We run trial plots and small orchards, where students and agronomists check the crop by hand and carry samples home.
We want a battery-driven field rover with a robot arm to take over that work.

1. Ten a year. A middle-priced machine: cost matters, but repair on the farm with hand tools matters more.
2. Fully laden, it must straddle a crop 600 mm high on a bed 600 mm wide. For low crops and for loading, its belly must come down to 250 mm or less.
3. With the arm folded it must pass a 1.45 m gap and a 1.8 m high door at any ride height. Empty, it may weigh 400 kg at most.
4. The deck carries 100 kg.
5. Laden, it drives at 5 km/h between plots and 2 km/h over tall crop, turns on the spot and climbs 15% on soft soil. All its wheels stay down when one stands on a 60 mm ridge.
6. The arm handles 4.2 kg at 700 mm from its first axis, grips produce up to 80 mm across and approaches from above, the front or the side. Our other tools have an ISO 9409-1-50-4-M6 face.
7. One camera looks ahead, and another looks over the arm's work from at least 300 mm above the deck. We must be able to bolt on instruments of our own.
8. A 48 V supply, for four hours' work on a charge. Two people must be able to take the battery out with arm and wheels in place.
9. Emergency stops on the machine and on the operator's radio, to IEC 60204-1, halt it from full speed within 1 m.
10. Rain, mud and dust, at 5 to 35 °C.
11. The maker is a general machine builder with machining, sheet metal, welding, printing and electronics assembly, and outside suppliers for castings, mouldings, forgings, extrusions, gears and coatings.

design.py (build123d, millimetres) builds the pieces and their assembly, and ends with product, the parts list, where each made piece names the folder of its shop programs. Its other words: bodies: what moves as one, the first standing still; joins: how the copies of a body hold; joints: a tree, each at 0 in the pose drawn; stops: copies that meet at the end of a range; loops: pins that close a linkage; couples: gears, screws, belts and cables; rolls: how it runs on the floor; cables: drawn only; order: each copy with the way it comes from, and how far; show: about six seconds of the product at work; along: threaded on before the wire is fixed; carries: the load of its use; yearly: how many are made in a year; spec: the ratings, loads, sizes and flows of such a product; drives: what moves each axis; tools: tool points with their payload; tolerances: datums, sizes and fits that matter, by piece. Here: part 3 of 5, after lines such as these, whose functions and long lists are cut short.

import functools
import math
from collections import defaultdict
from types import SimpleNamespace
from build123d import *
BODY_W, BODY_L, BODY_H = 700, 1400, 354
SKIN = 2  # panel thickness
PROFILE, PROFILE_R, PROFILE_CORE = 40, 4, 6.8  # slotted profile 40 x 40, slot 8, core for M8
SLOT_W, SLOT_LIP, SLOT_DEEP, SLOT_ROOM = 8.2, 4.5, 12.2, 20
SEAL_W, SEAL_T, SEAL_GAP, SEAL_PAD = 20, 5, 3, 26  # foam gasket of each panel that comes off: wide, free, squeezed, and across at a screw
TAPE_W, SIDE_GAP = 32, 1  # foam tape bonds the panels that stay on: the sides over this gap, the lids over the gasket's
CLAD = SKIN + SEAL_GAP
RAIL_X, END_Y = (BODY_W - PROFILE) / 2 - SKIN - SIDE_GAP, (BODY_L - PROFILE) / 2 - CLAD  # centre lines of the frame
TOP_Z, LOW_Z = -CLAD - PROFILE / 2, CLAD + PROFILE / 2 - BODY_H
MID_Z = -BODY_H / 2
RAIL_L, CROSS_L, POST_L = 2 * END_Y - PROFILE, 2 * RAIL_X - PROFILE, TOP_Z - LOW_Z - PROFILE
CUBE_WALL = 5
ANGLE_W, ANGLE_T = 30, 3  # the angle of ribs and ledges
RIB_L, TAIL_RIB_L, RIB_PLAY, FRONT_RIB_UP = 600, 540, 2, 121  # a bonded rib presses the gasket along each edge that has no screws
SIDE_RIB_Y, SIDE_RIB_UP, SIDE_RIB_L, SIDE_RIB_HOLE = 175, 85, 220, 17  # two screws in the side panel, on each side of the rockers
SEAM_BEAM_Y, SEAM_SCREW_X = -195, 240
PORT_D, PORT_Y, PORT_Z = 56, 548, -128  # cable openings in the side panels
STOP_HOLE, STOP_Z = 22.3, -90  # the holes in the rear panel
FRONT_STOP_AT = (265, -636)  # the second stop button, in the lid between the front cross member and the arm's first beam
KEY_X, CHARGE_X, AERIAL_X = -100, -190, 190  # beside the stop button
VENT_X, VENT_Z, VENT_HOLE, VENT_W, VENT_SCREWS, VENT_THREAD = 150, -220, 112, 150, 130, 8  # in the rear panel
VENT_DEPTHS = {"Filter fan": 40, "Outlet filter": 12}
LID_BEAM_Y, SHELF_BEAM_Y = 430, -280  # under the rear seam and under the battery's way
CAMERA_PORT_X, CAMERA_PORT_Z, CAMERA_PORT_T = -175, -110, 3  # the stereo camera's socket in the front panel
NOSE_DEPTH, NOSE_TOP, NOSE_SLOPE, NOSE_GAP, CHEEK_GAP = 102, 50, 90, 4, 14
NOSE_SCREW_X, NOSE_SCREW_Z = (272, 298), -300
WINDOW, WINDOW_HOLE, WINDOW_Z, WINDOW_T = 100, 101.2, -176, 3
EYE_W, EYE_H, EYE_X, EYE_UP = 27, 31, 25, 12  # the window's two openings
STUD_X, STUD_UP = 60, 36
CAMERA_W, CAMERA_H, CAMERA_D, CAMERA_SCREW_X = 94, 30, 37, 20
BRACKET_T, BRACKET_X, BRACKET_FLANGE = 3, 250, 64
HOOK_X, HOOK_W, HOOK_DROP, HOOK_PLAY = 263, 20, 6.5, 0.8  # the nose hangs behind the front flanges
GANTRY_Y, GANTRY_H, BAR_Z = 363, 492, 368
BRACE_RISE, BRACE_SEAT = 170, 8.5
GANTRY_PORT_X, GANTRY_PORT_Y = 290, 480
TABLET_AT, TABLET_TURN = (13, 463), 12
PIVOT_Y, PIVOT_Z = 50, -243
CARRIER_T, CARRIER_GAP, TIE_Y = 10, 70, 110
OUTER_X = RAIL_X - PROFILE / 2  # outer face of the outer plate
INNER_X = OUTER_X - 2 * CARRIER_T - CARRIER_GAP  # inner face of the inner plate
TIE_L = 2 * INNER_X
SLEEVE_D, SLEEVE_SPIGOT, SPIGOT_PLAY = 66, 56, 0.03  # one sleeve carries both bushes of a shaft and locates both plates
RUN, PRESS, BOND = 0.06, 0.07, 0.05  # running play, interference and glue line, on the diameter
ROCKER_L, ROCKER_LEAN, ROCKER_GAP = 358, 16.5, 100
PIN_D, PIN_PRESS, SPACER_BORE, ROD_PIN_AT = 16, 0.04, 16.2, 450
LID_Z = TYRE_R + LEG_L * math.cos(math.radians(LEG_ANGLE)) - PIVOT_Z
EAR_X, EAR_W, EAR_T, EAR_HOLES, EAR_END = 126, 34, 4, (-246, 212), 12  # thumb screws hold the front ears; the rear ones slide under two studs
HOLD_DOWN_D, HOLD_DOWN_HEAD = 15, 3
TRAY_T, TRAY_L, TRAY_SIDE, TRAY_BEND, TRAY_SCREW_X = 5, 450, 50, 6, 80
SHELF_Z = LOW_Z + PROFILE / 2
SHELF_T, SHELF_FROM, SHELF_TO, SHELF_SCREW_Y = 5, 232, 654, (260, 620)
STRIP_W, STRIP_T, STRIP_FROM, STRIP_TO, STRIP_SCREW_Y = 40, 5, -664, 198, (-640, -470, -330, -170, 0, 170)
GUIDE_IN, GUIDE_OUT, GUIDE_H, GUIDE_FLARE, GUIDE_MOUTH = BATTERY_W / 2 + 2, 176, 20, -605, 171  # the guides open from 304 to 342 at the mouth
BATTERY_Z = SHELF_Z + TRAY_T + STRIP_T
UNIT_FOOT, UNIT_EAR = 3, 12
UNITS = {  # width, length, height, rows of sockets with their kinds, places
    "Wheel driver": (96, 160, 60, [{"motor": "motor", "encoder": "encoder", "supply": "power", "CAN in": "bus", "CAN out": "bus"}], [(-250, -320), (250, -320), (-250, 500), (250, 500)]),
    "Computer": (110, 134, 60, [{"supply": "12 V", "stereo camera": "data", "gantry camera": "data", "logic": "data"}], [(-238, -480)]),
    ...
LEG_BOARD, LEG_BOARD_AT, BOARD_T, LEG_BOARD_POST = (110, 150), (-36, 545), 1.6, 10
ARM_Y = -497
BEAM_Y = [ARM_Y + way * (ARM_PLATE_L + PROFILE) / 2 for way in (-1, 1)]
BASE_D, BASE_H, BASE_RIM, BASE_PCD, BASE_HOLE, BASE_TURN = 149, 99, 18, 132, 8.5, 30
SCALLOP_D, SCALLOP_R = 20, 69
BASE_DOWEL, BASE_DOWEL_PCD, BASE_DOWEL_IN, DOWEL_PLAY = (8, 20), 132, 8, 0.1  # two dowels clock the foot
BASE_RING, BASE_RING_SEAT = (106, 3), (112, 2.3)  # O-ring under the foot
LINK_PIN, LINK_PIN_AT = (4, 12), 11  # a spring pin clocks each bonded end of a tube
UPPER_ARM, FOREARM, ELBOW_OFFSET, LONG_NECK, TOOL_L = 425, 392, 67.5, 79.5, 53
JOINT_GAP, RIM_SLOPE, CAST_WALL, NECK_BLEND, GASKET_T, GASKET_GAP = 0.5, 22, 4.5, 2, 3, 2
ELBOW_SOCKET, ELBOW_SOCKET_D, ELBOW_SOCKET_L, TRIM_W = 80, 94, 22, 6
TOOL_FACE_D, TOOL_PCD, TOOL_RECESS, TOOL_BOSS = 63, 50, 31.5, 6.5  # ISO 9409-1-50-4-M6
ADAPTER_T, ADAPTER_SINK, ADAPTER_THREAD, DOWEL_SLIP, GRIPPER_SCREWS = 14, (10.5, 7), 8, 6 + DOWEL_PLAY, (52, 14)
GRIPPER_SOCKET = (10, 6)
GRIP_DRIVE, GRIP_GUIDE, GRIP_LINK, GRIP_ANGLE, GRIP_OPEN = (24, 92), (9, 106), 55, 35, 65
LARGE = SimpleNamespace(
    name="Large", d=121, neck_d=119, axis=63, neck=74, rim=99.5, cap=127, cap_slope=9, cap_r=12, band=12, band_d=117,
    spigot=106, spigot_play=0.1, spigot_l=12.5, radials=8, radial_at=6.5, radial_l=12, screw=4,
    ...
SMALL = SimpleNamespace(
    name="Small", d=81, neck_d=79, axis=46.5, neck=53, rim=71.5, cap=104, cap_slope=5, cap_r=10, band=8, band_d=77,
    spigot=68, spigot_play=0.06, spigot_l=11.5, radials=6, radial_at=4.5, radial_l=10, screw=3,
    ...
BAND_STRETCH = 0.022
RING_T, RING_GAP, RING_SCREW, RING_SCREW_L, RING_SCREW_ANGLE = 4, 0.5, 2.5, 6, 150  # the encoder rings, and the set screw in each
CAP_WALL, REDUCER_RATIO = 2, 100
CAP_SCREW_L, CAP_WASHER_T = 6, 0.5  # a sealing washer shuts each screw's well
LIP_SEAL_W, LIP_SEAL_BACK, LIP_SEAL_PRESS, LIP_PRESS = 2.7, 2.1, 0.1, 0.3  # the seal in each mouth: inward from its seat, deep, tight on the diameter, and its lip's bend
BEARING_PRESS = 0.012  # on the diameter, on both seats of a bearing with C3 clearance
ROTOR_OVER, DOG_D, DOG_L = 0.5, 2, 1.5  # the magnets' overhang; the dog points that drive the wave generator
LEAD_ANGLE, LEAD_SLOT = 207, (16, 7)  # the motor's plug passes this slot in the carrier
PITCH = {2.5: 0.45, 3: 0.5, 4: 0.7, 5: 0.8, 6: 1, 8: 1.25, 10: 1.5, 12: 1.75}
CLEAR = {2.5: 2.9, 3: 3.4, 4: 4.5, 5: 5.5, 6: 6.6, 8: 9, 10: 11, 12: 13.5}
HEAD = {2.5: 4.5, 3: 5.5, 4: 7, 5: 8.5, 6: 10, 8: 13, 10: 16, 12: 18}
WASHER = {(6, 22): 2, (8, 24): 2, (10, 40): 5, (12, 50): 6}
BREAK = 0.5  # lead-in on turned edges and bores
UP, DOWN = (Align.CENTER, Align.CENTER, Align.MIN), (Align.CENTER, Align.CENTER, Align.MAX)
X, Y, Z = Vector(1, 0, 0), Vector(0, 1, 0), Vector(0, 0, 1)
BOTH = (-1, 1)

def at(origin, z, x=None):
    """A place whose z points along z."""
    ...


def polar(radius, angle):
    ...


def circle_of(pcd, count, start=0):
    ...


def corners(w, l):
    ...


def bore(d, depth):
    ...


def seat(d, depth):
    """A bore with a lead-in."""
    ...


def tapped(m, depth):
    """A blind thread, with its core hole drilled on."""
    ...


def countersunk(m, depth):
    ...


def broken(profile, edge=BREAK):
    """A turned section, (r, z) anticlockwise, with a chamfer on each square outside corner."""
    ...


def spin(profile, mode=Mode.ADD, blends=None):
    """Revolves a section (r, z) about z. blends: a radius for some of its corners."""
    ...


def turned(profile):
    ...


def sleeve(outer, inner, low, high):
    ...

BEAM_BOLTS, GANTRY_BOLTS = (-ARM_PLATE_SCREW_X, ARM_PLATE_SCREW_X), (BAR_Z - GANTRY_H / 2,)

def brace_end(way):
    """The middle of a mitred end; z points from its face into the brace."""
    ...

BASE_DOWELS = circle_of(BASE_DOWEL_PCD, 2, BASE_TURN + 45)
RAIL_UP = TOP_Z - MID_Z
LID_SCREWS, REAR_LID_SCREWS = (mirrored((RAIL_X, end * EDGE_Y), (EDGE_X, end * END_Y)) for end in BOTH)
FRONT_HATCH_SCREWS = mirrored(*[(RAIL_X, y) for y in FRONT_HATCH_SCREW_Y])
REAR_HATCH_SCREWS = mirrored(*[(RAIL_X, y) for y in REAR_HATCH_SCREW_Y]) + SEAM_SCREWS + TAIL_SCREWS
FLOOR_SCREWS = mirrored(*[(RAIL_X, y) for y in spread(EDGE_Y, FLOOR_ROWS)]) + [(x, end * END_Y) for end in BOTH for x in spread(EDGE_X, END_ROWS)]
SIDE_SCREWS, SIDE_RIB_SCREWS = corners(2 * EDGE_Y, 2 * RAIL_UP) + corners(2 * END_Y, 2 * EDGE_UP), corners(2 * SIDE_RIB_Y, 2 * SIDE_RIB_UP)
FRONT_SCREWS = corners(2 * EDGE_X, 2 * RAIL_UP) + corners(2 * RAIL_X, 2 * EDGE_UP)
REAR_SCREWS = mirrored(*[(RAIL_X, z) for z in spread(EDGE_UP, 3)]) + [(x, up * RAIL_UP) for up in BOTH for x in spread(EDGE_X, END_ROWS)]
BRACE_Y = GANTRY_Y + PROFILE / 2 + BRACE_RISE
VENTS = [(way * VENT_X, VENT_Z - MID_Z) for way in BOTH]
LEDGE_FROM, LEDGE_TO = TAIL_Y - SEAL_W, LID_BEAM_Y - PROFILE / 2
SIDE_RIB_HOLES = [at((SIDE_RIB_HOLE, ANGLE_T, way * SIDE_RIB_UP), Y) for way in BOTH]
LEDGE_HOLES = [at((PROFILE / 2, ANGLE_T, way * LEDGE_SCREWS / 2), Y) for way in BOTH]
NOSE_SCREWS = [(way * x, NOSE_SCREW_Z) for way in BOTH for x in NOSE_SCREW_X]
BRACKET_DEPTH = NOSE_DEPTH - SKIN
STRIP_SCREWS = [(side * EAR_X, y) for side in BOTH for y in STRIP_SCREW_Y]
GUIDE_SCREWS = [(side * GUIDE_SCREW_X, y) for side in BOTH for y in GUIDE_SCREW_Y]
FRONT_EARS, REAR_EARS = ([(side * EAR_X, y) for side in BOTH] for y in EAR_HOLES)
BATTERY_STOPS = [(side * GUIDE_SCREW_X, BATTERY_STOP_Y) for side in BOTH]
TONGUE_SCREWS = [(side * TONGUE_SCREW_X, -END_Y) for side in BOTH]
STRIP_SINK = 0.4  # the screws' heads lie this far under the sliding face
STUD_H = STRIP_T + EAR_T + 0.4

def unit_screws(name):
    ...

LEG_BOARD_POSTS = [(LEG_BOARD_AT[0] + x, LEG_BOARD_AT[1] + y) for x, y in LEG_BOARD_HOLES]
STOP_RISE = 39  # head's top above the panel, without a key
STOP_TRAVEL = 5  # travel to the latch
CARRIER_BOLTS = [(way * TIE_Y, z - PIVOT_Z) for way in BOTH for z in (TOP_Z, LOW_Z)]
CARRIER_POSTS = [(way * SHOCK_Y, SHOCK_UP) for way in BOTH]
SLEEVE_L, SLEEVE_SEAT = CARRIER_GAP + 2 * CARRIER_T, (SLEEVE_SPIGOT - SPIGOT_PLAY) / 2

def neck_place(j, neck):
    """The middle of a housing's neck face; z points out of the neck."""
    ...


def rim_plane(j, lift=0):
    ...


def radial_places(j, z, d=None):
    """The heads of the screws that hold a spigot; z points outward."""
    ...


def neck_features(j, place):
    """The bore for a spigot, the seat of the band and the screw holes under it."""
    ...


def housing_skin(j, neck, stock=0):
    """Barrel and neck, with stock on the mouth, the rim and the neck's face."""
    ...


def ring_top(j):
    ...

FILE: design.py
def housing_room(j, neck, stock=0, past=1):
    """The hollow of a housing, running out past its three openings."""
    inside, ring, window = j.d / 2 - CAST_WALL, j.ring_d / 2, j.axis - ring_top(j) - 2
    throat, wide = (j.spigot / 2 - 4, j.d / 2 + 9) if neck > j.neck else (j.spigot / 2 - 8, j.d / 2 + 8)
    with BuildPart() as room:
        spin([(0, -past), (ring - stock, -past), (ring - stock, ring_top(j) - stock), (inside, ring_top(j) + inside - ring), (inside, j.cap + 10 + past), (0, j.cap + 10 + past)])
        with BuildSketch(Plane.XZ) as section:
            with Locations((0, j.axis)):
                Polygon((0, 0), (0, -window), (j.d / 2 + 3, -window), (wide, -throat), (neck + past, -throat), (neck + past, 0), align=None)
            fillet([v for v in section.vertices() if abs(v.X - wide) < 0.01], 3)
        revolve(axis=Axis((0, 0, j.axis), X))
    return room.part


def seat_thread(j):
    return 2 * j.screw + 1


def head_room(j):
    """The recess in a neck for the screw heads of the next joint's output flange."""
    return j.out_pcd + HEAD[j.screw] + 3, j.spigot_l + j.screw + 0.5


def housing(j, neck):
    add(housing_skin(j, neck))
    add(housing_room(j, neck), mode=Mode.SUBTRACT)
    with Locations(at((0, 0, 0), -Z, X)):
        seat(j.flange_d, j.seat + j.carrier_t)
        with Locations((0, 0, -j.seat - j.carrier_t)), PolarLocations(j.pcd / 2, j.bolts, 180 / j.bolts):
            tapped(j.screw, seat_thread(j))
    neck_features(j, neck_place(j, neck))
    with Locations(neck_place(j, neck)):
        bore(*head_room(j))


def make_large_housing():
    with BuildPart() as case:
        housing(LARGE, LARGE.neck)
    return case.part


def make_small_housing():
    with BuildPart() as case:
        housing(SMALL, SMALL.neck)
    return case.part


def make_long_housing():
    with BuildPart() as case:
        housing(SMALL, LONG_NECK)
    return case.part


def post_spots(j):
    return circle_of(j.post_pcd, 3, 60)


def reader_z(j):
    return j.back_z + j.posts[0]


def board_z(j):
    return reader_z(j) + BOARD_T + j.posts[1]


def cap_seat(j):
    return board_z(j) + BOARD_T + j.posts[2]


def cap_form(j, wall):
    with BuildPart() as form:
        Cylinder(j.d / 2 - wall, j.cap + 30, rotation=(0, 0, 180), align=UP)
        split(bisect_by=Plane((0, 0, j.cap), z_dir=Z.rotate(Axis.Y, -j.cap_slope)).offset(-wall), keep=Keep.BOTTOM)
        fillet(form.faces().sort_by(Axis.Z)[-1].edges(), j.cap_r - wall)
    return form.part


def make_cap(j):
    with BuildPart() as cap:
        add(cap_form(j, 0))
        add(cap_form(j, CAP_WALL), mode=Mode.SUBTRACT)
        with BuildPart() as bosses:  # chamfered to clear the motor's socket
            with Locations(*[(x, y, cap_seat(j)) for x, y in post_spots(j)]):
                Cylinder(j.post + 1.6, 40, align=UP)
            chamfer(bosses.edges().group_by(Axis.Z)[0], 1.2)
            add(cap_form(j, CAP_WALL / 2), mode=Mode.INTERSECT)
        with Locations(*[(x, y, cap_seat(j) + CAP_WALL) for x, y in post_spots(j)]):
            bore(j.post + 0.7, CAP_WALL)
            Cylinder(j.post + 0.4, 40, align=UP, mode=Mode.SUBTRACT)
        split(bisect_by=rim_plane(j, GASKET_GAP), keep=Keep.TOP)
    return cap.part


def make_gasket(j):
    stretch = 1 / math.cos(math.radians(RIM_SLOPE))
    with BuildPart() as gasket:
        with BuildSketch():
            Ellipse(j.d / 2 - 0.2, (j.d / 2 - 0.2) * stretch)
            Ellipse(j.d / 2 - 3.5, (j.d / 2 - 3.5) * stretch, mode=Mode.SUBTRACT)
        extrude(amount=GASKET_T)
    return gasket.part


def make_joint_seal(j):
    """Pressed into a housing's mouth until its skirt, which passes outside the screw heads, meets the reducer. Its lip leans outward and runs on the next link's face."""
    r, tight, flange, tip = j.flange_d / 2, (j.flange_d + LIP_SEAL_PRESS) / 2, j.seat - j.flange_t, -JOINT_GAP - LIP_PRESS
    inside, skirt, root = r - LIP_SEAL_W, r - 0.5, 1
    return turned([(r - 1.1, tip), (r - 0.7, -JOINT_GAP), (inside + 0.7, root), (skirt, root), (skirt, BREAK), (tight, BREAK), (tight, flange - 0.5), (r - 0.2, flange), (skirt, flange),
                   (skirt, LIP_SEAL_BACK), (inside, LIP_SEAL_BACK), (inside, root)])


def make_cap_washer(j):
    return turned(sleeve(j.cap_washer, j.post, 0, CAP_WASHER_T))


def make_band(j):
    return turned(broken(sleeve(j.d, j.band_d * (1 - BAND_STRETCH), -j.band, 0), 0.4))


BASE = broken([(52, BASE_RING_SEAT[1]), (BASE_RING_SEAT[0] / 2, BASE_RING_SEAT[1]), (BASE_RING_SEAT[0] / 2, 0), (BASE_D / 2, 0), (BASE_D / 2, BASE_RIM), (LARGE.neck_d / 2, BASE_H - LARGE.band), (LARGE.band_d / 2, BASE_H - LARGE.band), (LARGE.band_d / 2, BASE_H),
               (LARGE.spigot / 2, BASE_H), (LARGE.spigot / 2, BASE_H - LARGE.spigot_l), (49, BASE_H - LARGE.spigot_l), (49, BASE_H - 20), (52, BASE_H - 30)])


BASE_DOWEL_HOLES = [at((x, y, 0), -Z) for x, y in BASE_DOWELS]


def make_arm_base():
    with BuildPart() as base:
        spin(BASE)
        with Locations(*BASE_DOWEL_HOLES):
            bore(BASE_DOWEL[0] + DOWEL_PLAY, BASE_DOWEL_IN + 2)
        with Locations((0, 0, BASE_RIM)):
            with PolarLocations(SCALLOP_R, 4, BASE_TURN):
                Cylinder(SCALLOP_D / 2, BASE_H, align=UP, mode=Mode.SUBTRACT)
                Box(SCALLOP_D, SCALLOP_D, BASE_H, align=(Align.MIN, Align.CENTER, Align.MIN), mode=Mode.SUBTRACT)
            with PolarLocations(BASE_PCD / 2, 4, BASE_TURN):
                bore(BASE_HOLE, BASE_RIM)
        with Locations(*radial_places(LARGE, BASE_H - LARGE.radial_at)):
            countersunk(LARGE.screw, 7)
    return base.part


def spigot_d(j):
    return j.spigot - j.spigot_play


def collar_section(j):
    """z = 0 lies on the neck's face: a spigot below it, a cone and a plug for the tube above."""
    tube, wall = j.link
    plug, inside, low = tube / 2 - wall - 0.1, j.front_d / 2 + 1, 0.5 - j.spigot_l
    throat = min(inside, plug - 3)
    outside = [(spigot_d(j) / 2, low), (spigot_d(j) / 2, 0), (j.neck_d / 2, 0), (j.neck_d / 2, 2), (tube / 2 + 0.3, j.collar), (plug, j.collar), (plug, j.collar + j.plug)]
    return broken([(inside, low), *outside, (throat, j.collar + j.plug), *([(throat, j.collar - 4), (inside, 6)] if throat < inside else [])])


def radial_depth(j):
    return (j.spigot - j.front_d) / 2 + 0.5


def radial_threads(j, z):
    with Locations(*radial_places(j, z, j.spigot)):
        tapped(j.screw, radial_depth(j))


def pin_place(d, z):
    """The mouth of a spring pin's hole, on the underside of a link."""
    return at((0, d / 2, z), Y)


def collar_pin(j):
    return pin_place(j.link[0], j.collar + LINK_PIN_AT)


def make_collar(j):
    with BuildPart() as collar:
        spin(collar_section(j))
        radial_threads(j, -j.radial_at)
        with Locations(collar_pin(j)):
            bore(*LINK_PIN)
    return collar.part


UPPER_TUBE_L = UPPER_ARM - 2 * (LARGE.neck + LARGE.collar)
FOREARM_TUBE_AT = ELBOW_SOCKET - ELBOW_SOCKET_L
FOREARM_TUBE_L = FOREARM - FOREARM_TUBE_AT - SMALL.neck - SMALL.collar


def tube_pins(j, length):
    return [pin_place(j.link[0], z) for z in (LINK_PIN_AT, length - LINK_PIN_AT)]


def make_link_tube(j, length):
    with BuildPart() as tube:
        spin(sleeve(j.link[0], j.link[0] - 2 * j.link[1], 0, length))
        with Locations(*tube_pins(j, length)):
            bore(*LINK_PIN)
    return tube.part


# The elbow rises from its neck's face on z = 0 and turns to +x. Each row is one round section, from the inside of the bend to the outside: (x, z), (x, z).
ELBOW_ROWS = [((59.5, -4), (-59.5, -4)), ((59.5, 5), (-59.5, 10)), ((59.5, 11), (-58, 34)), ((61, 15), (-47, 66)), ((63, 18), (-23, 94)),
              ((66, 20), (10, 109)), ((71, 20.5), (44, 114)), ((77, 20.5), (68, 114.5)), ((84, 20.5), (84, 114.5))]
ELBOW_WALLS = (11, 11, 9, 5.5, 5, 6, 10, 12, 12)

ELBOW_NECK, ELBOW_MOUTH = at((0, 0, 0), -Z, X), at((ELBOW_SOCKET, 0, ELBOW_OFFSET), X, -Z)
ELBOW_PIN = ELBOW_MOUTH * pin_place(ELBOW_SOCKET_D, LINK_PIN_AT - ELBOW_SOCKET_L)


def elbow_form(walls):
    wires = []
    for (inner, outer), wall in zip(ELBOW_ROWS, walls):
        a, b = Vector(inner[0], 0, inner[1]), Vector(outer[0], 0, outer[1])
        wires.append(Wire.make_circle((a - b).length / 2 - wall, Plane((a + b) / 2, x_dir=a - b, z_dir=(a - b).cross(Y))))
    return Solid.make_loft(wires)


def make_elbow():
    with BuildPart() as elbow:
        add(elbow_form([0] * len(ELBOW_ROWS)))
        split(bisect_by=Plane.XY, keep=Keep.TOP)
        split(bisect_by=Plane.YZ.offset(ELBOW_SOCKET), keep=Keep.BOTTOM)
        add(elbow_form(ELBOW_WALLS), mode=Mode.SUBTRACT)
        neck_features(LARGE, ELBOW_NECK)
        with Locations(ELBOW_MOUTH):
            seat(SMALL.link[0] + 0.2, ELBOW_SOCKET_L)
        with Locations(ELBOW_PIN):
            Cylinder(LINK_PIN[0] / 2, 2 * LINK_PIN[1], mode=Mode.SUBTRACT)
    return elbow.part


def make_elbow_trim():
    inside = SMALL.link[0] / 2 + 0.15
    return turned([(inside, 0), (ELBOW_SOCKET_D / 2, 0), (ELBOW_SOCKET_D / 2, TRIM_W / 2), (inside + 2, TRIM_W), (inside, TRIM_W)])


TOOL_WALL = 14
TOOL_FLANGE = broken([(SMALL.spigot / 2, 0), (SMALL.band_d / 2, 0), (SMALL.band_d / 2, SMALL.band), (SMALL.neck_d / 2, SMALL.band), (SMALL.neck_d / 2, TOOL_L - TOOL_BOSS - 4), (SMALL.neck_d / 2 - 4, TOOL_L - TOOL_BOSS),
                      (TOOL_FACE_D / 2, TOOL_L - TOOL_BOSS), (TOOL_FACE_D / 2, TOOL_L), (TOOL_RECESS / 2, TOOL_L), (TOOL_RECESS / 2, TOOL_L - 6), (10, TOOL_L - 6), (10, TOOL_L - TOOL_WALL),
                      (32, TOOL_L - TOOL_WALL), (32, SMALL.spigot_l), (SMALL.spigot / 2, SMALL.spigot_l)])
TOOL_ADAPTER = broken([(10, -4), (TOOL_RECESS / 2 - 0.02, -4), (TOOL_RECESS / 2 - 0.02, 0), (TOOL_FACE_D / 2, 0), (TOOL_FACE_D / 2, ADAPTER_T), (10, ADAPTER_T)])
DOWEL_AT = (0, TOOL_PCD / 2)


def make_tool_flange():
    with BuildPart() as flange:
        spin(TOOL_FLANGE)
        with Locations((0, 0, TOOL_L)):
            with PolarLocations(TOOL_PCD / 2, 4, 45):
                bore(6, TOOL_WALL)
            with Locations(DOWEL_AT):
                bore(6, TOOL_WALL)
        with Locations(*radial_places(SMALL, SMALL.radial_at)):
            countersunk(SMALL.screw, 6)
    return flange.part


def make_tool_adapter():
    with BuildPart() as adapter:
        spin(TOOL_ADAPTER)
        with Locations((0, 0, ADAPTER_T)):
            with PolarLocations(TOOL_PCD / 2, 4, 45):
                bore(CLEAR[6], ADAPTER_T)
                bore(*ADAPTER_SINK)
            with Locations(*corners(*GRIPPER_SCREWS)):
                tapped(4, ADAPTER_THREAD)
            with Locations(DOWEL_AT):
                bore(DOWEL_SLIP, ADAPTER_T)
    return adapter.part


# ================================================================ Arm: the drive inside each housing
def output_z(j):
    return j.seat - j.out_z


def flange_back(j):
    return -JOINT_GAP - j.spigot_l


def flange_floor(j):
    return output_z(j) - 1.2


def output_section(j):
    face, tube, recess = output_z(j), (j.tube_bearing[0] + SPIGOT_PLAY) / 2, j.front_d / 2 + 1
    return broken([(tube, flange_back(j)), (spigot_d(j) / 2, flange_back(j)), (spigot_d(j) / 2, -1), (recess, -1), (recess, face + 0.7), (j.out_d / 2 + 0.02, face + 0.7),
                   (j.out_d / 2 + 0.02, face), (j.shaft_d / 2 + 2, face), (j.shaft_d / 2 + 2, flange_floor(j)), (tube, flange_floor(j))])


def make_output_flange(j):
    with BuildPart() as flange:
        spin(output_section(j))
        with Locations((0, 0, output_z(j))), PolarLocations(j.out_pcd / 2, j.bolts):
            bore(CLEAR[j.screw], j.spigot_l)
        radial_threads(j, -JOINT_GAP - j.radial_at)
    return flange.part


def tube_end(j):
    return reader_z(j) + BOARD_T + RING_GAP + RING_T


def ring_seat(j):
    return j.tube_bearing[0] - 1


def tube_section(j):
    """A shoulder sets it square in the output flange, a bearing in the rotor carries its far end, and a second shoulder sets the encoder ring's gap."""
    (outside, inside), (journal, _, width), ring = j.tube, j.tube_bearing, tube_end(j) - RING_T
    low, high, tight, free, seat = j.tube_bearing_z - 0.5, j.tube_bearing_z + width + 0.5, (journal + BEARING_PRESS) / 2, journal / 2 - 0.1, (ring_seat(j) - SPIGOT_PLAY) / 2
    return broken([(inside / 2, flange_back(j)), (journal / 2, flange_back(j)), (journal / 2, flange_floor(j)), (outside / 2, flange_floor(j)), (outside / 2, low), (tight, low), (tight, high), (free, high + 1),
                   (free, ring), (seat, ring), (seat, tube_end(j)), (inside / 2, tube_end(j))], 0.3)


def make_cable_tube(j):
    return turned(tube_section(j))


def make_reducer_case(j):
    face = output_z(j)
    with BuildPart() as case:
        spin([(j.out_d / 2 + 0.05, face + 1), (j.front_d / 2, face + 1), (j.front_d / 2, j.seat - j.flange_t), (j.flange_d / 2 - 0.02, j.seat - j.flange_t), (j.flange_d / 2 - 0.02, j.seat), (j.body_d / 2 - 0.02, j.seat),
              (j.body_d / 2 - 0.02, j.seat + j.body_l - 0.8), (j.body_d / 2 - 0.8, j.seat + j.body_l), (j.shaft_d / 2 + 0.05, j.seat + j.body_l), (j.shaft_d / 2 + 0.05, j.seat - 2), (j.out_d / 2 + 0.05, j.seat - 2)])
        with Locations((0, 0, j.seat)), PolarLocations(j.pcd / 2, j.bolts, 180 / j.bolts):
            bore(j.screw + 0.5, j.flange_t)
    return case.part


def make_reducer_output(j):
    with BuildPart() as disc:
        spin(broken(sleeve(j.out_d, j.shaft_d + 0.1, output_z(j), j.seat - 2.1), 0.2))
        with Locations(at((0, 0, output_z(j)), -Z, X)), PolarLocations(j.out_pcd / 2, j.bolts):
            bore(j.screw, 2 * j.screw + 1)
    return disc.part


def make_reducer_input(j):
    step, end = j.seat + j.body_l + 0.4, j.seat + j.input_l
    with BuildPart() as hub:
        spin(broken([(j.hollow / 2, output_z(j) - 0.5), (j.shaft_d / 2, output_z(j) - 0.5), (j.shaft_d / 2, step), (j.input_d / 2, step), (j.input_d / 2, end), (j.hollow / 2, end)], 0.3))
        with Locations(*set_screw_places(j, j.input_d)):
            bore(DOG_D + BOND, DOG_L + 0.5)
    return hub.part


def bearing_z(j):
    return j.back_z - j.bearing[2]


def set_screw_z(j):
    return j.seat + j.input_l - 2.4


def rotor_section(j):
    front, floor, shoulder, back = j.seat + j.body_l + 0.6, j.seat + j.input_l, j.stack_z - ROTOR_OVER, j.stack_z + j.stack + ROTOR_OVER
    rim, journal, tail = (j.rotor_bore - BOND) / 2, (j.bearing[0] + BEARING_PRESS) / 2, (j.tail_d - BOND) / 2
    _, race, width = j.tube_bearing
    end, stop, tight, free, lip = reader_z(j) - RING_GAP, j.tube_bearing_z + width, (race - BEARING_PRESS) / 2, race / 2 + 0.2, race / 2 - 1
    return broken([(j.input_d / 2 + 0.02, front), (j.socket_d / 2, front), (j.socket_d / 2, shoulder), (rim, shoulder), (rim, back), (journal + 1.2, back), (journal + 1.2, bearing_z(j)),
                   (journal, bearing_z(j)), (journal, j.back_z), (tail, j.back_z), (tail, end), (j.shaft_bore / 2, end), (j.shaft_bore / 2, stop + 0.6), (lip, stop + 0.6), (lip, stop), (tight, stop),
                   (tight, j.tube_bearing_z), (free, j.tube_bearing_z - 1), (free, floor), (j.input_d / 2 + 0.02, floor)], 0.3)


def set_screw_places(j, d):
    return [at((*polar(d / 2, angle), set_screw_z(j)), (*polar(1, angle), 0), Z) for angle in (0, 90)]


def make_rotor_shaft(j):
    with BuildPart() as shaft:
        spin(rotor_section(j))
        with Locations(*set_screw_places(j, j.socket_d)):
            bore(3, (j.socket_d - j.input_d) / 2 + 0.5)
    return shaft.part


def carrier_section(j):
    body, shoulder, ring, lip = j.seat + j.body_l + 1, j.stack_z + j.stack, (j.bearing[1] - BEARING_PRESS) / 2, j.bearing[1] / 2 - 1.2
    stator, windings = (j.stator_d + BOND) / 2, j.stator_d / 2 - j.stator_rim + 0.7
    return broken([(j.body_d / 2, j.seat), (j.flange_d / 2 - 0.05, j.seat), (j.flange_d / 2 - 0.05, j.seat + j.carrier_t), (j.carrier_d / 2, j.seat + j.carrier_t), (j.carrier_d / 2, body + 1), (j.carrier_back / 2, body + 4),
                   (j.carrier_back / 2, j.back_z), (ring, j.back_z), (ring, bearing_z(j)), (lip, bearing_z(j)), (lip, j.wall_z), (windings, j.wall_z), (windings, shoulder),
                   (stator, shoulder), (stator, body), (j.body_d / 2, body)], 0.3)


def slot_depth(j):
    return j.back_z - j.wall_z + 0.5


def make_motor_carrier(j):
    with BuildPart() as carrier:
        spin(carrier_section(j))
        with Locations((0, 0, j.seat + j.carrier_t)), PolarLocations(j.pcd / 2, j.bolts, 180 / j.bolts):
            bore(CLEAR[j.screw], j.carrier_t)
        with Locations((0, 0, j.back_z)):
            with Locations(*post_spots(j), *circle_of(j.brake_pcd, 3)):
                tapped(j.post, j.back_z - j.wall_z)
        with BuildSketch(Plane.XY.offset(j.back_z)):
            with Locations(polar(j.lead_r, LEAD_ANGLE)):
                SlotOverall(*LEAD_SLOT, rotation=LEAD_ANGLE + 90)
        extrude(amount=-slot_depth(j), mode=Mode.SUBTRACT)
    return carrier.part


def make_stator(j):
    with BuildPart() as stack:
        spin(broken(sleeve(j.stator_d, j.stator_bore, j.stack_z, j.stack_z + j.stack), 0.3))
        with Locations((0, 0, j.stack_z)), PolarLocations(j.stator_bore / 2, 18):
            Box(2.4, 1.2, j.stack, align=UP, mode=Mode.SUBTRACT)  # slot mouths
    return stack.part


def make_winding(j):
    return turned(broken(sleeve(j.stator_d - 2 * j.stator_rim, j.stator_bore + 2.6, 0, j.winding), 1.2))


def make_rotor(j):
    return turned(broken(sleeve(j.stator_bore - 1.2, j.rotor_bore, j.stack_z - ROTOR_OVER, j.stack_z + j.stack + ROTOR_OVER), 0.3))


def make_bearing_inner(inside, outside, width):
    race = inside / 2 + 0.16 * (outside - inside)
    return turned(broken(sleeve(2 * race, inside, 0, width), 0.3))


def make_bearing_outer(inside, outside, width):
    race, shield = inside / 2 + 0.16 * (outside - inside) + 0.03, outside / 2 - 0.16 * (outside - inside)
    return turned(broken([(race, 0.3), (shield, 0.3), (shield, 0), (outside / 2, 0), (outside / 2, width), (shield, width), (shield, width - 0.3), (race, width - 0.3)], 0.3))


def make_brake_body(j):
    hub, disc, low, high = j.tail_d / 2 + 4.5, j.brake_pcd / 2 - j.post, j.back_z, j.back_z + j.brake_t
    with BuildPart() as body:
        spin([(hub, low), (j.brake_d / 2, low), (j.brake_d / 2, high), (hub, high), (hub, low + 3.6), (disc, low + 3.6), (disc, low + 1.6), (hub, low + 1.6)])
        with Locations((0, 0, high)), PolarLocations(j.brake_pcd / 2, 3):
            bore(CLEAR[j.post], j.brake_t)
    return body.part


def make_brake_disc(j):
    inside, hub, disc, low = j.tail_d / 2, j.tail_d / 2 + 2, j.brake_pcd / 2 - j.post - 0.3, j.back_z
    top = reader_z(j) - RING_GAP - RING_T
    return turned([(inside + 0.3, low), (hub, low), (hub, low + 1.8), (disc, low + 1.8), (disc, low + 3.4), (hub, low + 3.4), (hub, top), (inside, top), (inside, low + 0.3)])


def ring_sizes(j):
    """The bore and the underside of each encoder ring."""
    return {"motor": (j.tail_d, reader_z(j) - RING_GAP - RING_T), "output": (ring_seat(j), tube_end(j) - RING_T)}


def ring_screw(j, kind, out):
    """On the axis of a ring's set screw, so far outside its bore."""
    inside, low = ring_sizes(j)[kind]
    return at((*polar(inside / 2 + out, RING_SCREW_ANGLE), low + RING_T / 2), (*polar(1, RING_SCREW_ANGLE), 0), Z)


def ring_wall(j, kind):
    return (j.ring_od - 2 - ring_sizes(j)[kind][0]) / 2


def make_encoder_ring(j, kind):
    inside, low = ring_sizes(j)[kind]
    with BuildPart() as ring:
        spin(sleeve(j.ring_od - 2, inside, low, low + RING_T))
        with Locations(ring_screw(j, kind, ring_wall(j, kind))):
            bore(RING_SCREW, ring_wall(j, kind) + 0.5)
    return ring.part


def make_encoder_reader(j):
    with BuildPart() as reader:
        with BuildSketch():
            Circle(j.ring_od / 2)
            with PolarLocations(j.post_pcd / 4, 3, 60):
                SlotCenterToCenter(j.post_pcd / 2, 3 * j.post)
            Circle(j.tube_bearing[0] / 2 + 1, mode=Mode.SUBTRACT)
            with Locations(*post_spots(j)):
                Circle(j.post / 2 + 0.1, mode=Mode.SUBTRACT)
        extrude(amount=BOARD_T)
    return reader.part


def make_drive_board(j):
    """Its electronics face the motor, and all its sockets the cap."""
    with BuildPart() as board:
        with BuildSketch():
            Circle(j.board_d / 2)
            with Locations((j.board_flat, 0)):  # the leads come up past this flat
                Rectangle(j.board_d, j.board_d, align=(Align.MIN, Align.CENTER), mode=Mode.SUBTRACT)
            Circle(j.board_hole / 2, mode=Mode.SUBTRACT)
            with Locations(*post_spots(j)):
                Circle(j.post / 2 + 0.1, mode=Mode.SUBTRACT)
        extrude(amount=BOARD_T)
    return board.part


# ================================================================ Gripper: z points to the fingers, which open along y
def make_gripper_body():
    with BuildPart() as body:
        Cylinder(TOOL_FACE_D / 2, 6, align=UP)
        Cylinder(GRIPPER_SOCKET[0] / 2, GRIPPER_SOCKET[1], align=DOWN)
        with Locations((0, 0, -GRIPPER_SOCKET[1])):  # socket for the bus lead's plug
            Box(7.5, 4.3, 8, mode=Mode.SUBTRACT)
        with BuildSketch(Plane.YZ) as outline:
            Polygon((-26, 3), (26, 3), (26, 30), (37, 62), (37, GRIP_DRIVE[1] + 4), (16, GRIP_GUIDE[1] + 8), (-16, GRIP_GUIDE[1] + 8), (-37, GRIP_DRIVE[1] + 4), (-37, 62), (-26, 30), align=None)
            fillet([v for v in outline.vertices() if v.Y > 10], 8)
        extrude(amount=18, both=True)
        with Locations((0, 0, GRIP_DRIVE[1] - 25)):
            Box(22, 100, 80, align=UP, mode=Mode.SUBTRACT)
        with Locations(*[(0, way * y, z) for way in BOTH for y, z in (GRIP_DRIVE, GRIP_GUIDE)]):
            Cylinder(2.55, 40, rotation=(0, 90, 0), mode=Mode.SUBTRACT)
        with Locations((0, 0, 6)), Locations(*corners(*GRIPPER_SCREWS)):
            bore(CLEAR[4], 6)
    return body.part


def link_cheeks():
    """Two cheeks from a pivot on the origin to one along z, with a bridge between them."""
    with BuildSketch(Plane.YZ) as outline:
        with Locations((0, GRIP_LINK / 2)):
            SlotCenterToCenter(GRIP_LINK, 11, rotation=90)
    extrude(outline.sketch, 10.9, both=True)
    with Locations((0, 0, GRIP_LINK - 16)):
        Box(10.2, 20, 30, align=UP, mode=Mode.SUBTRACT)
    Cylinder(2.5, 36, rotation=(0, 90, 0))
    with Locations((0, 0, GRIP_LINK)):
        Cylinder(2.5, 21.8, rotation=(0, 90, 0))


def make_gripper_drive_link():
    with BuildPart() as link:
        link_cheeks()
        Cylinder(GRIP_DRIVE[0] - 0.3, 8, rotation=(0, 90, 0))  # gear sector
    return link.part


def make_gripper_guide_link():
    with BuildPart() as link:
        link_cheeks()
        with Locations((0, 0, -10)):
            Box(10.2, 20, 32, align=UP, mode=Mode.SUBTRACT)
    return link.part


GRIP_STEP = (GRIP_GUIDE[0] - GRIP_DRIVE[0], GRIP_GUIDE[1] - GRIP_DRIVE[1])
PAD_T, PAD_L, PAD_AT = 4, 28, GRIP_STEP[1] + 8


def make_gripper_finger():
    """About the drive link's end; the other finger lies at -y."""
    face = PAD_T - GRIP_DRIVE[0]
    with BuildPart() as finger:
        with BuildSketch(Plane.YZ):
            SlotArc(Edge.make_line((0, 0), GRIP_STEP), 10)
            with Locations((face, GRIP_STEP[1])):
                Rectangle(7, PAD_L + 8, align=Align.MIN)
            with Locations((0, 0), GRIP_STEP):
                Circle(2.55, mode=Mode.SUBTRACT)
        extrude(amount=5, both=True)
    return finger.part


def make_gripper_pad():
    with BuildPart() as pad:
        with Locations((0, 0.2 - GRIP_DRIVE[0], PAD_AT)):
            Box(20, PAD_T + 9, PAD_L + 2, align=(Align.CENTER, Align.MIN, Align.MIN))
        fillet(pad.edges().filter_by(Axis.Y), 5)
        add(make_gripper_finger(), mode=Mode.SUBTRACT)
    return pad.part


# ================================================================ Where each copy stands, on which body, and in what order it goes in
PIECES, PLACES, BODIES = {}, defaultdict(list), defaultdict(list, frame=[])
ORDER, JOINS, JOINTS, LOOPS, STOPS, COUPLES, DRIVES = [], [], [], [], [], [], []
DECK = Pos(0, 0, LID_Z)
SCREW_STANDARD = {"Cap screw": "ISO4762", "Button screw": "ISO7380", "Sunk screw": "ISO10642", "Hexagon bolt": "ISO4017", "Set screw": "ISO4026"}


def way_of(place, way=Z):
    return (place * Pos(way)).position - place.position


def point_of(place, *point):
    return (place * Pos(*point)).position


def numbers(vector):
    return [round(v, 5) + 0 for v in vector]


def put(name, place, body="frame"):
    PLACES[name].append(place)
    BODIES[body].append(copy := f"{name}-{len(PLACES[name])}")
    return copy


def step(steps, copies, way=None, travel=0, **more):
    copies = [copies] if isinstance(copies, str) else list(copies)
    steps.append({"put": copies, **({"from": numbers(way), "travel": travel} if way else {}), **more})
    return copies


def fit(steps, name, places, body="frame", travel=30, side=1):
    """Copies that come in along their own z, each way in a step of its own."""
    places, by_way, copies = places if isinstance(places, list) else [places], defaultdict(list), []
    for place in places:
        copies.append(put(name, place, body))
        by_way[tuple(numbers(way_of(place) * side))].append(copies[-1])
    for way, same in by_way.items():
        step(steps, same, way, travel)
    return copies if len(copies) > 1 else copies[0]


def group(steps, name):
    """The steps of what is built aside; it goes in as "@name"."""
    steps.append({"group": name, "steps": []})
    return steps[-1]["steps"]


def screws(steps, kind, m, length, places, body="frame"):
    name = f"{kind} M{m}x{length}"
    PIECES[name] = {"bought": f"{SCREW_STANDARD[kind]} M{m}x{length}", **({"finish": "zinc steel"} if kind == "Button screw" else {})}
    return fit(steps, name, places, body, length + 4)


def washed(steps, kind, m, length, outside, places, body="frame"):
    """Screws on washers."""
    name, places = f"Washer M{m}x{outside}", places if isinstance(places, list) else [places]
    PIECES[name] = {"bought": f"hardened washer M{m} x {outside} x {WASHER[m, outside]}, 350 HV", "material": "alloy steel 42CrMo4", "finish": "zinc steel"}
    fit(steps, name, places, body, 6)
    return screws(steps, kind, m, length, [place * Pos(0, 0, WASHER[m, outside]) for place in places], body)


def joint(name, kind, on, moves, place, axis, span=None, **more):
    JOINTS.append({"name": name, "type": kind, "on": on, "moves": moves, "at": numbers(place), "axis": numbers(axis), **({"range": [round(v, 2) for v in span]} if span else {}), **more})


def thread(m, start, way, depth):
    return {"male": False, "d": m, "pitch": PITCH[m], "from": numbers(start), "to": numbers(Vector(start) + Vector(way) * depth)}


# ---- Frame
# The frame's butt joints and the ends of its slots are filled with sealant, which is left out
BARS = {}  # each profile's place, length and the steps that slide its slot nuts in


def bar(name, length, centre, along, side, way, travel):
    """A profile, with its slot nuts slid in first."""
    place = DECK * at(centre, along, side)
    copy = put(name, place)
    step(steps := group(ORDER, copy.lower()), copy)
    step(ORDER, "@" + copy.lower(), way, travel)
    BARS[copy] = place, length, steps
    return copy


def slot_nuts(places, thick):
    """A nut in the slot that lies under each place, behind a piece so thick."""
    for place in places:
        middle = point_of(place, 0, 0, -thick - PROFILE / 2)
        for home, length, steps in BARS.values():
            spot = point_of(home.inverse(), *middle)
            if math.hypot(spot.X, spot.Y) < 0.01 and abs(spot.Z) < length / 2:
                nut = put("Slot nut", at(point_of(place, 0, 0, -thick - SLOT_LIP), way_of(place), way_of(home) * (-1 if spot.Z > 0 else 1)))
                steps.append({"put": [nut], "from": numbers(way_of(home) * (1 if spot.Z > 0 else -1)), "travel": round(length / 2 - abs(spot.Z) + 20)})
                steps[1:] = sorted(steps[1:], key=lambda s: -s["travel"])
                break
        else:
            raise ValueError(f"no slot under {place.position}")


def slot_screws(places, thick, length, kind="Button screw"):
    slot_nuts(places, thick)
    screws(ORDER, kind, 6, length, places)


def carrier_plate(side, x, way):
    """The inner (-1) or the outer (1) carrier plate, with its middle at x."""
    place = DECK * at((side * (x - way * CARRIER_T / 2), 0, PIVOT_Z), X * side * way, Y * side * way)
    plate = put("Carrier plate", place)
    if way > 0:
        return step(ORDER, plate, X * side, 30)
    step(steps := group(ORDER, plate.lower()), plate)
    for y, z in CARRIER_POSTS:
        fit(steps, "Shock post", place * Pos(y, z, CARRIER_T), travel=15)
        washed(steps, "Hexagon bolt", 10, 16, 40, place * at((y, z, 0), -Z))
    step(ORDER, "@" + plate.lower(), X * side, 30)


def bearing_sleeve(side, end):
    place = DECK * at((side * INNER_X, end * PIVOT_Y, PIVOT_Z), X * side)
    copy = put("Bearing sleeve", place)
    step(steps := group(ORDER, copy.lower()), copy)
    JOINS.extend([bush, copy, "press"] for bush in fit(steps, "Shaft bush", [place, place * at((0, 0, SLEEVE_L), -Z)], side=-1))
    step(ORDER, "@" + copy.lower(), X * side, 30)


def build_frame():
    ties = [(y, z + PIVOT_Z) for y, z in CARRIER_BOLTS]
    bar("Tie beam", TIE_L, (0, *ties[0]), X, Y, None, 0)
    carrier_plate(-1, INNER_X + CARRIER_T / 2, -1)
    for y, z in ties[1:]:
        bar("Tie beam", TIE_L, (0, y, z), X, Y, X, TIE_L + 20)
    carrier_plate(1, INNER_X + CARRIER_T / 2, -1)
    for side in BOTH:
        for end in BOTH:
            bearing_sleeve(side, end)
        fit(ORDER, "Carrier spacer", [DECK * at((side * (INNER_X + CARRIER_T), y, z), X * side) for y, z in ties])
        carrier_plate(side, OUTER_X - CARRIER_T / 2, 1)
        for name, z in (("Top rail", TOP_Z), ("Bottom rail", LOW_Z)):
            bar(name, RAIL_L, (side * RAIL_X, 0, z), Y, X * side, X * side, 50)
        screws(ORDER, "Cap screw", 8, 140, [DECK * at((side * (RAIL_X + PROFILE / 2 - SLOT_DEEP), y, z), X * side) for y, z in ties])
    bar("Arm beam", CROSS_L, (0, BEAM_Y[1], TOP_Z), X, Y, Z, 50)
    step(ORDER, put("Arm plate", DECK * Pos(0, ARM_Y, -SKIN)), Z, 50)
    bar("Arm beam", CROSS_L, (0, BEAM_Y[0], TOP_Z), X, -Y, Z, 50)
    for y in (SEAM_BEAM_Y, LID_BEAM_Y):
        bar("Cross member", CROSS_L, (0, y, TOP_Z), X, Y, Z, 50)
    bar("Cross member", CROSS_L, (0, SHELF_BEAM_Y, LOW_Z), X, Y, -Z, 50)
    floor = PROFILE / 2 - SLOT_DEEP
    screws(ORDER, "Cap screw", 8, 45, [DECK * at((x, y + way * floor, TOP_Z), Y * way) for way, y in zip(BOTH, BEAM_Y) for x in BEAM_BOLTS])
    comes_by(Y * 65, Z * 60)
    beams = [(y, TOP_Z) for y in (*BEAM_Y, SEAM_BEAM_Y, LID_BEAM_Y)] + [(SHELF_BEAM_Y, LOW_Z)]
    screws(ORDER, "Cap screw", 8, 45, [DECK * at((side * (RAIL_X + floor), y, z), X * side) for side in BOTH for y, z in beams])
    for side in BOTH:
        ledge = DECK * at((side * CROSS_L / 2, (LEDGE_FROM + LEDGE_TO) / 2, -CLAD), Y * side, -Z)
        step(ORDER, put("Hatch ledge", ledge), -X * side, 30)
        slot_screws([ledge * place for place in LEDGE_HOLES], ANGLE_T, 12)


def close_frame():
    floor = PROFILE / 2 - CUBE_WALL
    for end in BOTH:
        cubes = [(side, up, Vector(side * RAIL_X, end * END_Y, MID_Z + up * RAIL_UP)) for side in BOTH for up in BOTH]
        step(ORDER, [put("Corner cube", DECK * at(centre, Z * up, X * side if side * end * up > 0 else Y * end)) for side, up, centre in cubes], Y * end, 50)
        screws(ORDER, "Cap screw", 8, 25, [DECK * at(centre - Y * end * floor, Y * end) for _, _, centre in cubes])
        for side in BOTH:
            bar("Corner post", POST_L, (side * RAIL_X, end * END_Y, MID_Z), Z, X, Y * end, 50)
        for z in (TOP_Z, LOW_Z):
            bar("Cross member", CROSS_L, (0, end * END_Y, z), X, Y, Y * end, 50)
        screws(ORDER, "Cap screw", 8, 25, [DECK * at(centre - way * floor, way) for side, up, centre in cubes for way in (X * side, Z * up)])


def gasketed(name, seal, place, holes, ribs=(), thick=SEAL_T, spacer="Panel spacer", rib="Panel rib"):
    """A panel with its spacers, ribs and self-adhesive gasket or tape, built aside: its steps, and the name that it goes in by. ribs: each one's heel, and the way that its bonded leg points."""
    sheet = put(name, place)
    step(steps := group(ORDER, sheet.lower()), sheet)
    stuck = []
    for y, way in ribs:
        stuck += step(steps, put(rib, place * at((0, y, 0), -X * way, Y * way)), -way_of(place), 10)
    stuck.append(fit(steps, seal, place * Pos(0, 0, -thick), travel=ANGLE_W + 10, side=-1))
    JOINS.extend([piece, sheet, "glue"] for piece in stuck)
    fit(steps, spacer, [place * Pos(x, y, -min(thick, SEAL_GAP)) for x, y in holes], travel=10, side=-1)
    return steps, "@" + sheet.lower()


def fit_panel(name, place, holes, travel=60, thick=CLAD, length=16):
    step(ORDER, name, way_of(place), travel)
    slot_screws([place * Pos(x, y, SKIN) for x, y in holes], thick, length)


def bond(name, *middles):
    """The last copy of a tape or pad sticks to the profiles whose middles are given."""
    under = [copy for copy, (home, _, _) in BARS.items() for middle in middles if (home.position - point_of(DECK, *middle)).length < 0.01]
    JOINS.extend([f"{name}-{len(PLACES[name])}", copy, "glue"] for copy in under)


def fit_gland(steps, place):
    fit(steps, "Cable gland", place, travel=12)
    fit(steps, "Gland nut", place, travel=12, side=-1)


def fit_stop(steps, name, place):
    """A stop button in its panel; its head slides."""
    way = way_of(place)
    step(steps, [put("Stop body", place), put("Stop head", place, name + " head")], way, 30)
    for piece in ("Stop nut", "Stop contacts"):
        fit(steps, piece, place, side=-1)
    joint(name, "slide", "frame", name + " head", point_of(place, 0, 0, STOP_RISE), -way, (0, STOP_TRAVEL))


def flipped(side, thick):
    """Turns a flat piece over for the robot's right side."""
    return Pos(0, 0, thick / 2) * Rot(0, 90 - 90 * side, 0) * Pos(0, 0, -thick / 2)


def clinch_nuts(steps, sheet, places):
    JOINS.extend([nut, sheet, "press"] for nut in fit(steps, "Clinch nut", places, travel=8))


def build_shelves():
    level = DECK * Pos(0, 0, SHELF_Z)
    for end, name in zip(BOTH, ("Front shelf", "Rear shelf")):
        step(steps := group(ORDER, name.lower()), plate := put(name, level))
        if end < 0:
            clinch_nuts(steps, plate, [level * at((x, y, 0), -Z) for x, y in FRONT_EARS + BATTERY_STOPS])
        for unit, (_, _, height, _, spots) in UNITS.items():
            for x, y in spots:
                if y * end > 0:
                    fit(steps, unit, level * Pos(x, y, SHELF_T), travel=height + 20)
                    screws(steps, "Cap screw", 4, 8, [level * Pos(x + dx, y + dy, SHELF_T + UNIT_FOOT) for dx, dy in unit_screws(unit)])
        if end > 0:
            fit(steps, f"Standoff M3x{LEG_BOARD_POST}", [level * Pos(x, y, SHELF_T) for x, y in LEG_BOARD_POSTS])
            fit(steps, "Leg board", level * Pos(*LEG_BOARD_AT, SHELF_T + LEG_BOARD_POST), travel=100)
            screws(steps, "Button screw", 3, 6, [level * Pos(x, y, SHELF_T + LEG_BOARD_POST + BOARD_T) for x, y in LEG_BOARD_POSTS])
        step(ORDER, "@" + name.lower(), path=[[0, 0, 8], [0, end * (SHELF_TO - SHELF_FROM + 60), 0]])
        slot_screws([level * Pos(side * RAIL_X, end * y, SHELF_T) for side in BOTH for y in SHELF_SCREW_Y], SHELF_T, 16)


def thumb_screws(length, places):
    name = f"Thumb screw M6x{length}"
    PIECES[name] = {"bought": f"knurled thumb screw DIN 464 M6 x {length}", "material": "stainless steel 303", "finish": "stainless steel", "threads": [{**thread(6, (0, 0, 0), -Z, length), "male": True}]}
    fit(ORDER, name, places, travel=length + 4)


def fit_battery():
    level = DECK * Pos(0, 0, SHELF_Z)
    top = level * Pos(0, 0, TRAY_T)
    slot_screws([top * Pos(x, y) for x, y in TONGUE_SCREWS], SHELF_T, 16)
    step(steps := group(ORDER, "tray"), tray := put("Battery tray", level))
    clinch_nuts(steps, tray, [level * at((x, y, 0), -Z) for x, y in REAR_EARS])
    heads = [top * Pos(x, y, STUD_H) for x, y in REAR_EARS]
    fit(steps, "Battery stud", [place * Rot(180, 0, 0) for place in heads], side=-1)
    screws(steps, "Cap screw", 6, 25, [place * Pos(0, 0, HOLD_DOWN_HEAD) for place in heads])
    step(ORDER, "@tray", path=[[0, 0, 18], [0, -1000, 0]])
    slot_screws([top * Pos(x, y) for x, y in corners(2 * TRAY_SCREW_X, 2 * TIE_Y)], TRAY_T, 16)
    step(ORDER, [put("Slide strip", top * Pos(side * EAR_X, 0)) for side in BOTH], -Y, 1000)
    screws(ORDER, "Sunk screw", 4, 10, [top * Pos(x, y, STRIP_T - STRIP_SINK) for x, y in STRIP_SCREWS])
    step(ORDER, [put("Battery guide", top * flipped(side, GUIDE_H)) for side in BOTH], -Y, 500)
    screws(ORDER, "Cap screw", 4, 25, [top * Pos(x, y, GUIDE_H) for x, y in GUIDE_SCREWS])
    step(ORDER, put("Battery", DECK * Pos(0, 0, BATTERY_Z)), -Y, 1000)  # slides in on the strips, between the guides
    thumb_screws(20, [DECK * Pos(x, y, BATTERY_Z + EAR_T) for x, y in FRONT_EARS])
    thumb_screws(30, [top * Pos(x, y, GUIDE_H) for x, y in BATTERY_STOPS])


def comes_by(*moves):
    """The way of the last step, from its place outward."""
    ORDER[-1] = {"put": ORDER[-1]["put"], "path": [numbers(move) for move in moves]}


def build_sides():
    for side in BOTH:
        place = DECK * at((side * (BODY_W / 2 - SKIN), 0, MID_Z), X * side, Y * side)
        steps, sheet = gasketed("Side panel", "Side tape", place, SIDE_SCREWS, thick=SIDE_GAP, spacer="Side spacer")
        for end in BOTH:
            rib = place * at((end * (SIDE_RIB_Y - SIDE_RIB_HOLE), 0, 0), Y * end, X * end)
            step(inner := group(steps, name := (copy := put("Side rib", rib)).lower()), copy)
            clinch_nuts(inner, copy, [rib * hole for hole in SIDE_RIB_HOLES])
            step(steps, "@" + name, -X * side, 10)
        screws(steps, "Button screw", 6, 12, [place * Pos(x, y, SKIN) for x, y in SIDE_RIB_SCREWS])
        fit_panel(sheet, place, SIDE_SCREWS, thick=SKIN + SIDE_GAP, length=12)
        bond("Side tape", *[(side * RAIL_X, 0, z) for z in (TOP_Z, LOW_Z)], *[(side * RAIL_X, end * END_Y, MID_Z) for end in BOTH])
        step(ORDER, [put("Port grommet", place * Pos(end * PORT_Y, PORT_Z - MID_Z) * flipped(end, SKIN)) for end in BOTH], X * side, 14)
        step(ORDER, [put("Rocker seal", place * Pos(end * PIVOT_Y, PIVOT_Z - MID_Z)) for end in BOTH], X * side, 14)


UNDER_DECK = DECK * Pos(0, 0, -SKIN)


def build_lids():
    rails = [(side * RAIL_X, 0, TOP_Z) for side in BOTH]
    steps, lid = gasketed("Lid", "Lid tape", UNDER_DECK, LID_SCREWS, thick=SEAL_GAP)
    fit_stop(steps, "front stop", FRONT_STOP)
    fit_panel(lid, UNDER_DECK, LID_SCREWS)
    bond("Lid tape", *rails, *[(0, y, TOP_Z) for y in (-END_Y, *BEAM_Y)])
    step(ORDER, [put("Gantry shim", DECK * Pos(side * RAIL_X, 0, -CLAD) * flipped(side, SEAL_GAP)) for side in BOTH], Z, 10)
    steps, lid = gasketed("Rear lid", "Rear lid tape", UNDER_DECK, REAR_LID_SCREWS, thick=SEAL_GAP)
    fit_gland(steps, DECK * Pos(GANTRY_PORT_X, GANTRY_PORT_Y))
    fit_panel(lid, UNDER_DECK, REAR_LID_SCREWS)
    bond("Rear lid tape", *rails, *[(0, y, TOP_Z) for y in (LID_BEAM_Y, END_Y)])
    for side in BOTH:
        bar("Gantry post", GANTRY_H, (side * RAIL_X, GANTRY_Y, GANTRY_H / 2), Z, X * side, Z, 30)
        screws(ORDER, "Cap screw", 8, 50, DECK * at((side * RAIL_X, GANTRY_Y, SLOT_DEEP - CLAD - PROFILE), -Z))
        comes_by(Z * -70, X * -50 * side, Y * 400)
        brace = DECK * at((side * RAIL_X, BRACE_Y - BRACE_RISE / 2, BRACE_RISE / 2), Z - Y, Y + Z)
        step(ORDER, put("Gantry brace", brace), (Y + Z).normalized(), 60)
        slot_screws([brace * brace_end(-1) * Pos(0, 0, BRACE_SEAT)], BRACE_SEAT + CLAD, 25, "Cap screw")
        slot_screws([brace * brace_end(1) * Pos(0, 0, BRACE_SEAT)], BRACE_SEAT, 20, "Cap screw")
    bar("Gantry bar", CROSS_L, (0, GANTRY_Y, BAR_Z), X, Y, -Y, 50)
    screws(ORDER, "Cap screw", 8, 45, [DECK * at((side * (RAIL_X + PROFILE / 2 - SLOT_DEEP), GANTRY_Y, BAR_Z), X * side) for side in BOTH])
    fit(ORDER, "Gantry camera", GANTRY_CAMERA)
    slot_screws([GANTRY_CAMERA * Pos(0, 0, SKIN)], SKIN, 12)

def fit_hatches():
    """They come off with arm, gantry and legs in place, and open the way to the units on both shelves and to the shocks' valves."""
    heel = PROFILE / 2 + RIB_PLAY
    for end in BOTH:
        fit(ORDER, "Hatch pad", DECK * Pos(0, end * TIE_Y, -CLAD))
        bond("Hatch pad", (0, end * TIE_Y, TOP_Z))
    _, hatch = gasketed("Rear hatch", "Rear hatch gasket", UNDER_DECK, REAR_HATCH_SCREWS, [(LID_BEAM_Y - heel, -1)], rib="Tail rib")
    tilt = {"at": numbers(point_of(UNDER_DECK, -BODY_W / 2, 0, 0)), "axis": numbers(-Y), "angle": 10}  # one edge first, to pass between the top pins
    step(ORDER, hatch, turn=tilt, path=[[8, 0, 40], [0, -130, 0], [0, 0, 300]])
    slot_screws([DECK * Pos(x, y) for x, y in REAR_HATCH_SCREWS], CLAD, 16)
    _, hatch = gasketed("Front hatch", "Front hatch gasket", UNDER_DECK, FRONT_HATCH_SCREWS, [(BEAM_Y[1] + heel, 1), (SEAM_BEAM_Y - heel, -1)])
    fit_panel(hatch, UNDER_DECK, FRONT_HATCH_SCREWS, 150)
    tablet = fit(ORDER, "Tablet", DECK * Pos(*TABLET_AT) * Rot(0, 0, TABLET_TURN))
    JOINS.extend([tablet, under, "rests"] for under in ("Rear hatch-1", "Rear lid-1"))


GANTRY_CAMERA = DECK * at((0, GANTRY_Y - PROFILE / 2, BAR_Z), -Y, X)
FRONT = DECK * Pos(0, -BODY_L / 2, 0)
WINDOW_PLACE = FRONT * at((0, SKIN - NOSE_DEPTH, WINDOW_Z), Y, X)
CAMERA = WINDOW_PLACE * Pos(0, -EYE_UP, WINDOW_T)
CAMERA_PORT = FRONT * at((CAMERA_PORT_X, 0, CAMERA_PORT_Z), -Y, X)
REAR = DECK * at((0, BODY_L / 2 - SKIN, MID_Z), Y, -X)
STOP, KEY, CHARGE, AERIAL = (REAR * Pos(-x, STOP_Z - MID_Z, SKIN) for x in (0, KEY_X, CHARGE_X, AERIAL_X))
FRONT_STOP = DECK * Pos(*FRONT_STOP_AT) * Rot(0, 0, 90)  # turned, so that its contacts pass between the profiles


def build_ends():
    floor = DECK * at((0, 0, SKIN - BODY_H), -Z, X)
    fit_panel(gasketed("Floor panel", "Floor gasket", floor, FLOOR_SCREWS)[1], floor, FLOOR_SCREWS)
    steps, rear = gasketed("Rear panel", "Rear gasket", REAR, REAR_SCREWS)
    for (name, depth), spot in zip(VENT_DEPTHS.items(), VENTS):
        fit(steps, name, REAR * Pos(*spot, SKIN), travel=depth + 10)
        screws(steps, "Cap screw", 4, 8, [REAR * Pos(spot) * at((x, y, 0), -Z) for x, y in corners(VENT_SCREWS, VENT_SCREWS)])
    fit_stop(steps, "stop", STOP)
    lock = step(steps, [put("Key head", KEY), put("Key lock", KEY, "key")], Y, 30)
    joint("key", "hinge", "frame", "key", KEY.position, Y, (-90, 0), holds_by=lock)  # by its own detent
    for name, place, side in (("Key nut", KEY, -1), ("Key contacts", KEY, -1), ("Charging socket", CHARGE, 1), ("Charging nut", CHARGE, -1), ("Aerial", AERIAL, 1), ("Aerial nut", AERIAL, -1)):
        fit(steps, name, place, side=side)
    fit_panel(rear, REAR, REAR_SCREWS)
    front = DECK * at((0, SKIN - BODY_L / 2, MID_Z), -Y, X)
    steps, sheet = gasketed("Front panel", "Front gasket", front, FRONT_SCREWS, [(up * FRONT_RIB_UP, -up) for up in BOTH])
    fit(steps, "Camera socket", CAMERA_PORT)
    fit(steps, "Camera nut", CAMERA_PORT, side=-1)
    fit_panel(sheet, front, FRONT_SCREWS[4:])
    for side, name in zip(BOTH, ("Right nose bracket", "Left nose bracket")):
        bracket = put(name, FRONT)
        step(steps := group(ORDER, name.lower()), bracket)
        clinch_nuts(steps, bracket, [FRONT * at((side * x, BRACKET_T - BRACKET_DEPTH, NOSE_SCREW_Z), Y) for x in NOSE_SCREW_X])
        step(ORDER, "@" + name.lower(), -Y, 30)
    slot_screws([front * Pos(x, y, SKIN + BRACKET_T) for x, y in FRONT_SCREWS[:4]], CLAD + BRACKET_T, 18)
    nose = put("Nose", FRONT)
    step(steps := group(ORDER, "nose"), nose)
    for side in BOTH:  # TIG, ground flush
        cheek = put("Nose cheek", FRONT * at((side * (BODY_W - SKIN) / 2 - SKIN / 2, 0, 0), X, Y))
        step(steps, cheek, X * side, 10)
        hook = put("Nose hook", FRONT * at((side * HOOK_X - BRACKET_T / 2, 0, 0), X, Y))
        step(steps, hook, Y, 110)
        JOINS.extend([piece, nose, "weld"] for piece in (cheek, hook))
    studs = corners(2 * STUD_X, 2 * STUD_UP)
    JOINS.extend([stud, nose, "press"] for stud in fit(steps, "Window stud", [WINDOW_PLACE * Pos(x, y, -SKIN) for x, y in studs], travel=20, side=-1))
    step(inner := group(steps, "window"), put("Sensor window", WINDOW_PLACE))
    fit(inner, "Stereo camera", CAMERA, travel=60)
    screws(inner, "Cap screw", 3, 10, [CAMERA * at((way * CAMERA_SCREW_X, CAMERA_H / 2 + 5, CAMERA_D / 2), Y) for way in BOTH])
    step(steps, "@window", Y, 110)
    fit(steps, "Lock nut", [WINDOW_PLACE * Pos(x, y, WINDOW_T) for x, y in studs], travel=12)
    step(ORDER, "@nose", path=[[0, 0, HOOK_DROP + 1], [0, -110, 0]])
    screws(ORDER, "Button screw", 6, 12, [FRONT * at((x, -NOSE_DEPTH, z), -Y) for x, z in NOSE_SCREWS])


# ---- Legs
def actuator_length(leg_angle):
    return math.sqrt(ROCKER_L ** 2 + ROD_PIN_AT ** 2 + 2 * ROCKER_L * ROD_PIN_AT * math.cos(math.radians(leg_angle + ROCKER_LEAN)))


def leg_angle_at(length):
    return math.degrees(math.acos((length ** 2 - ROCKER_L ** 2 - ROD_PIN_AT ** 2) / (2 * ROCKER_L * ROD_PIN_AT))) - ROCKER_LEAN
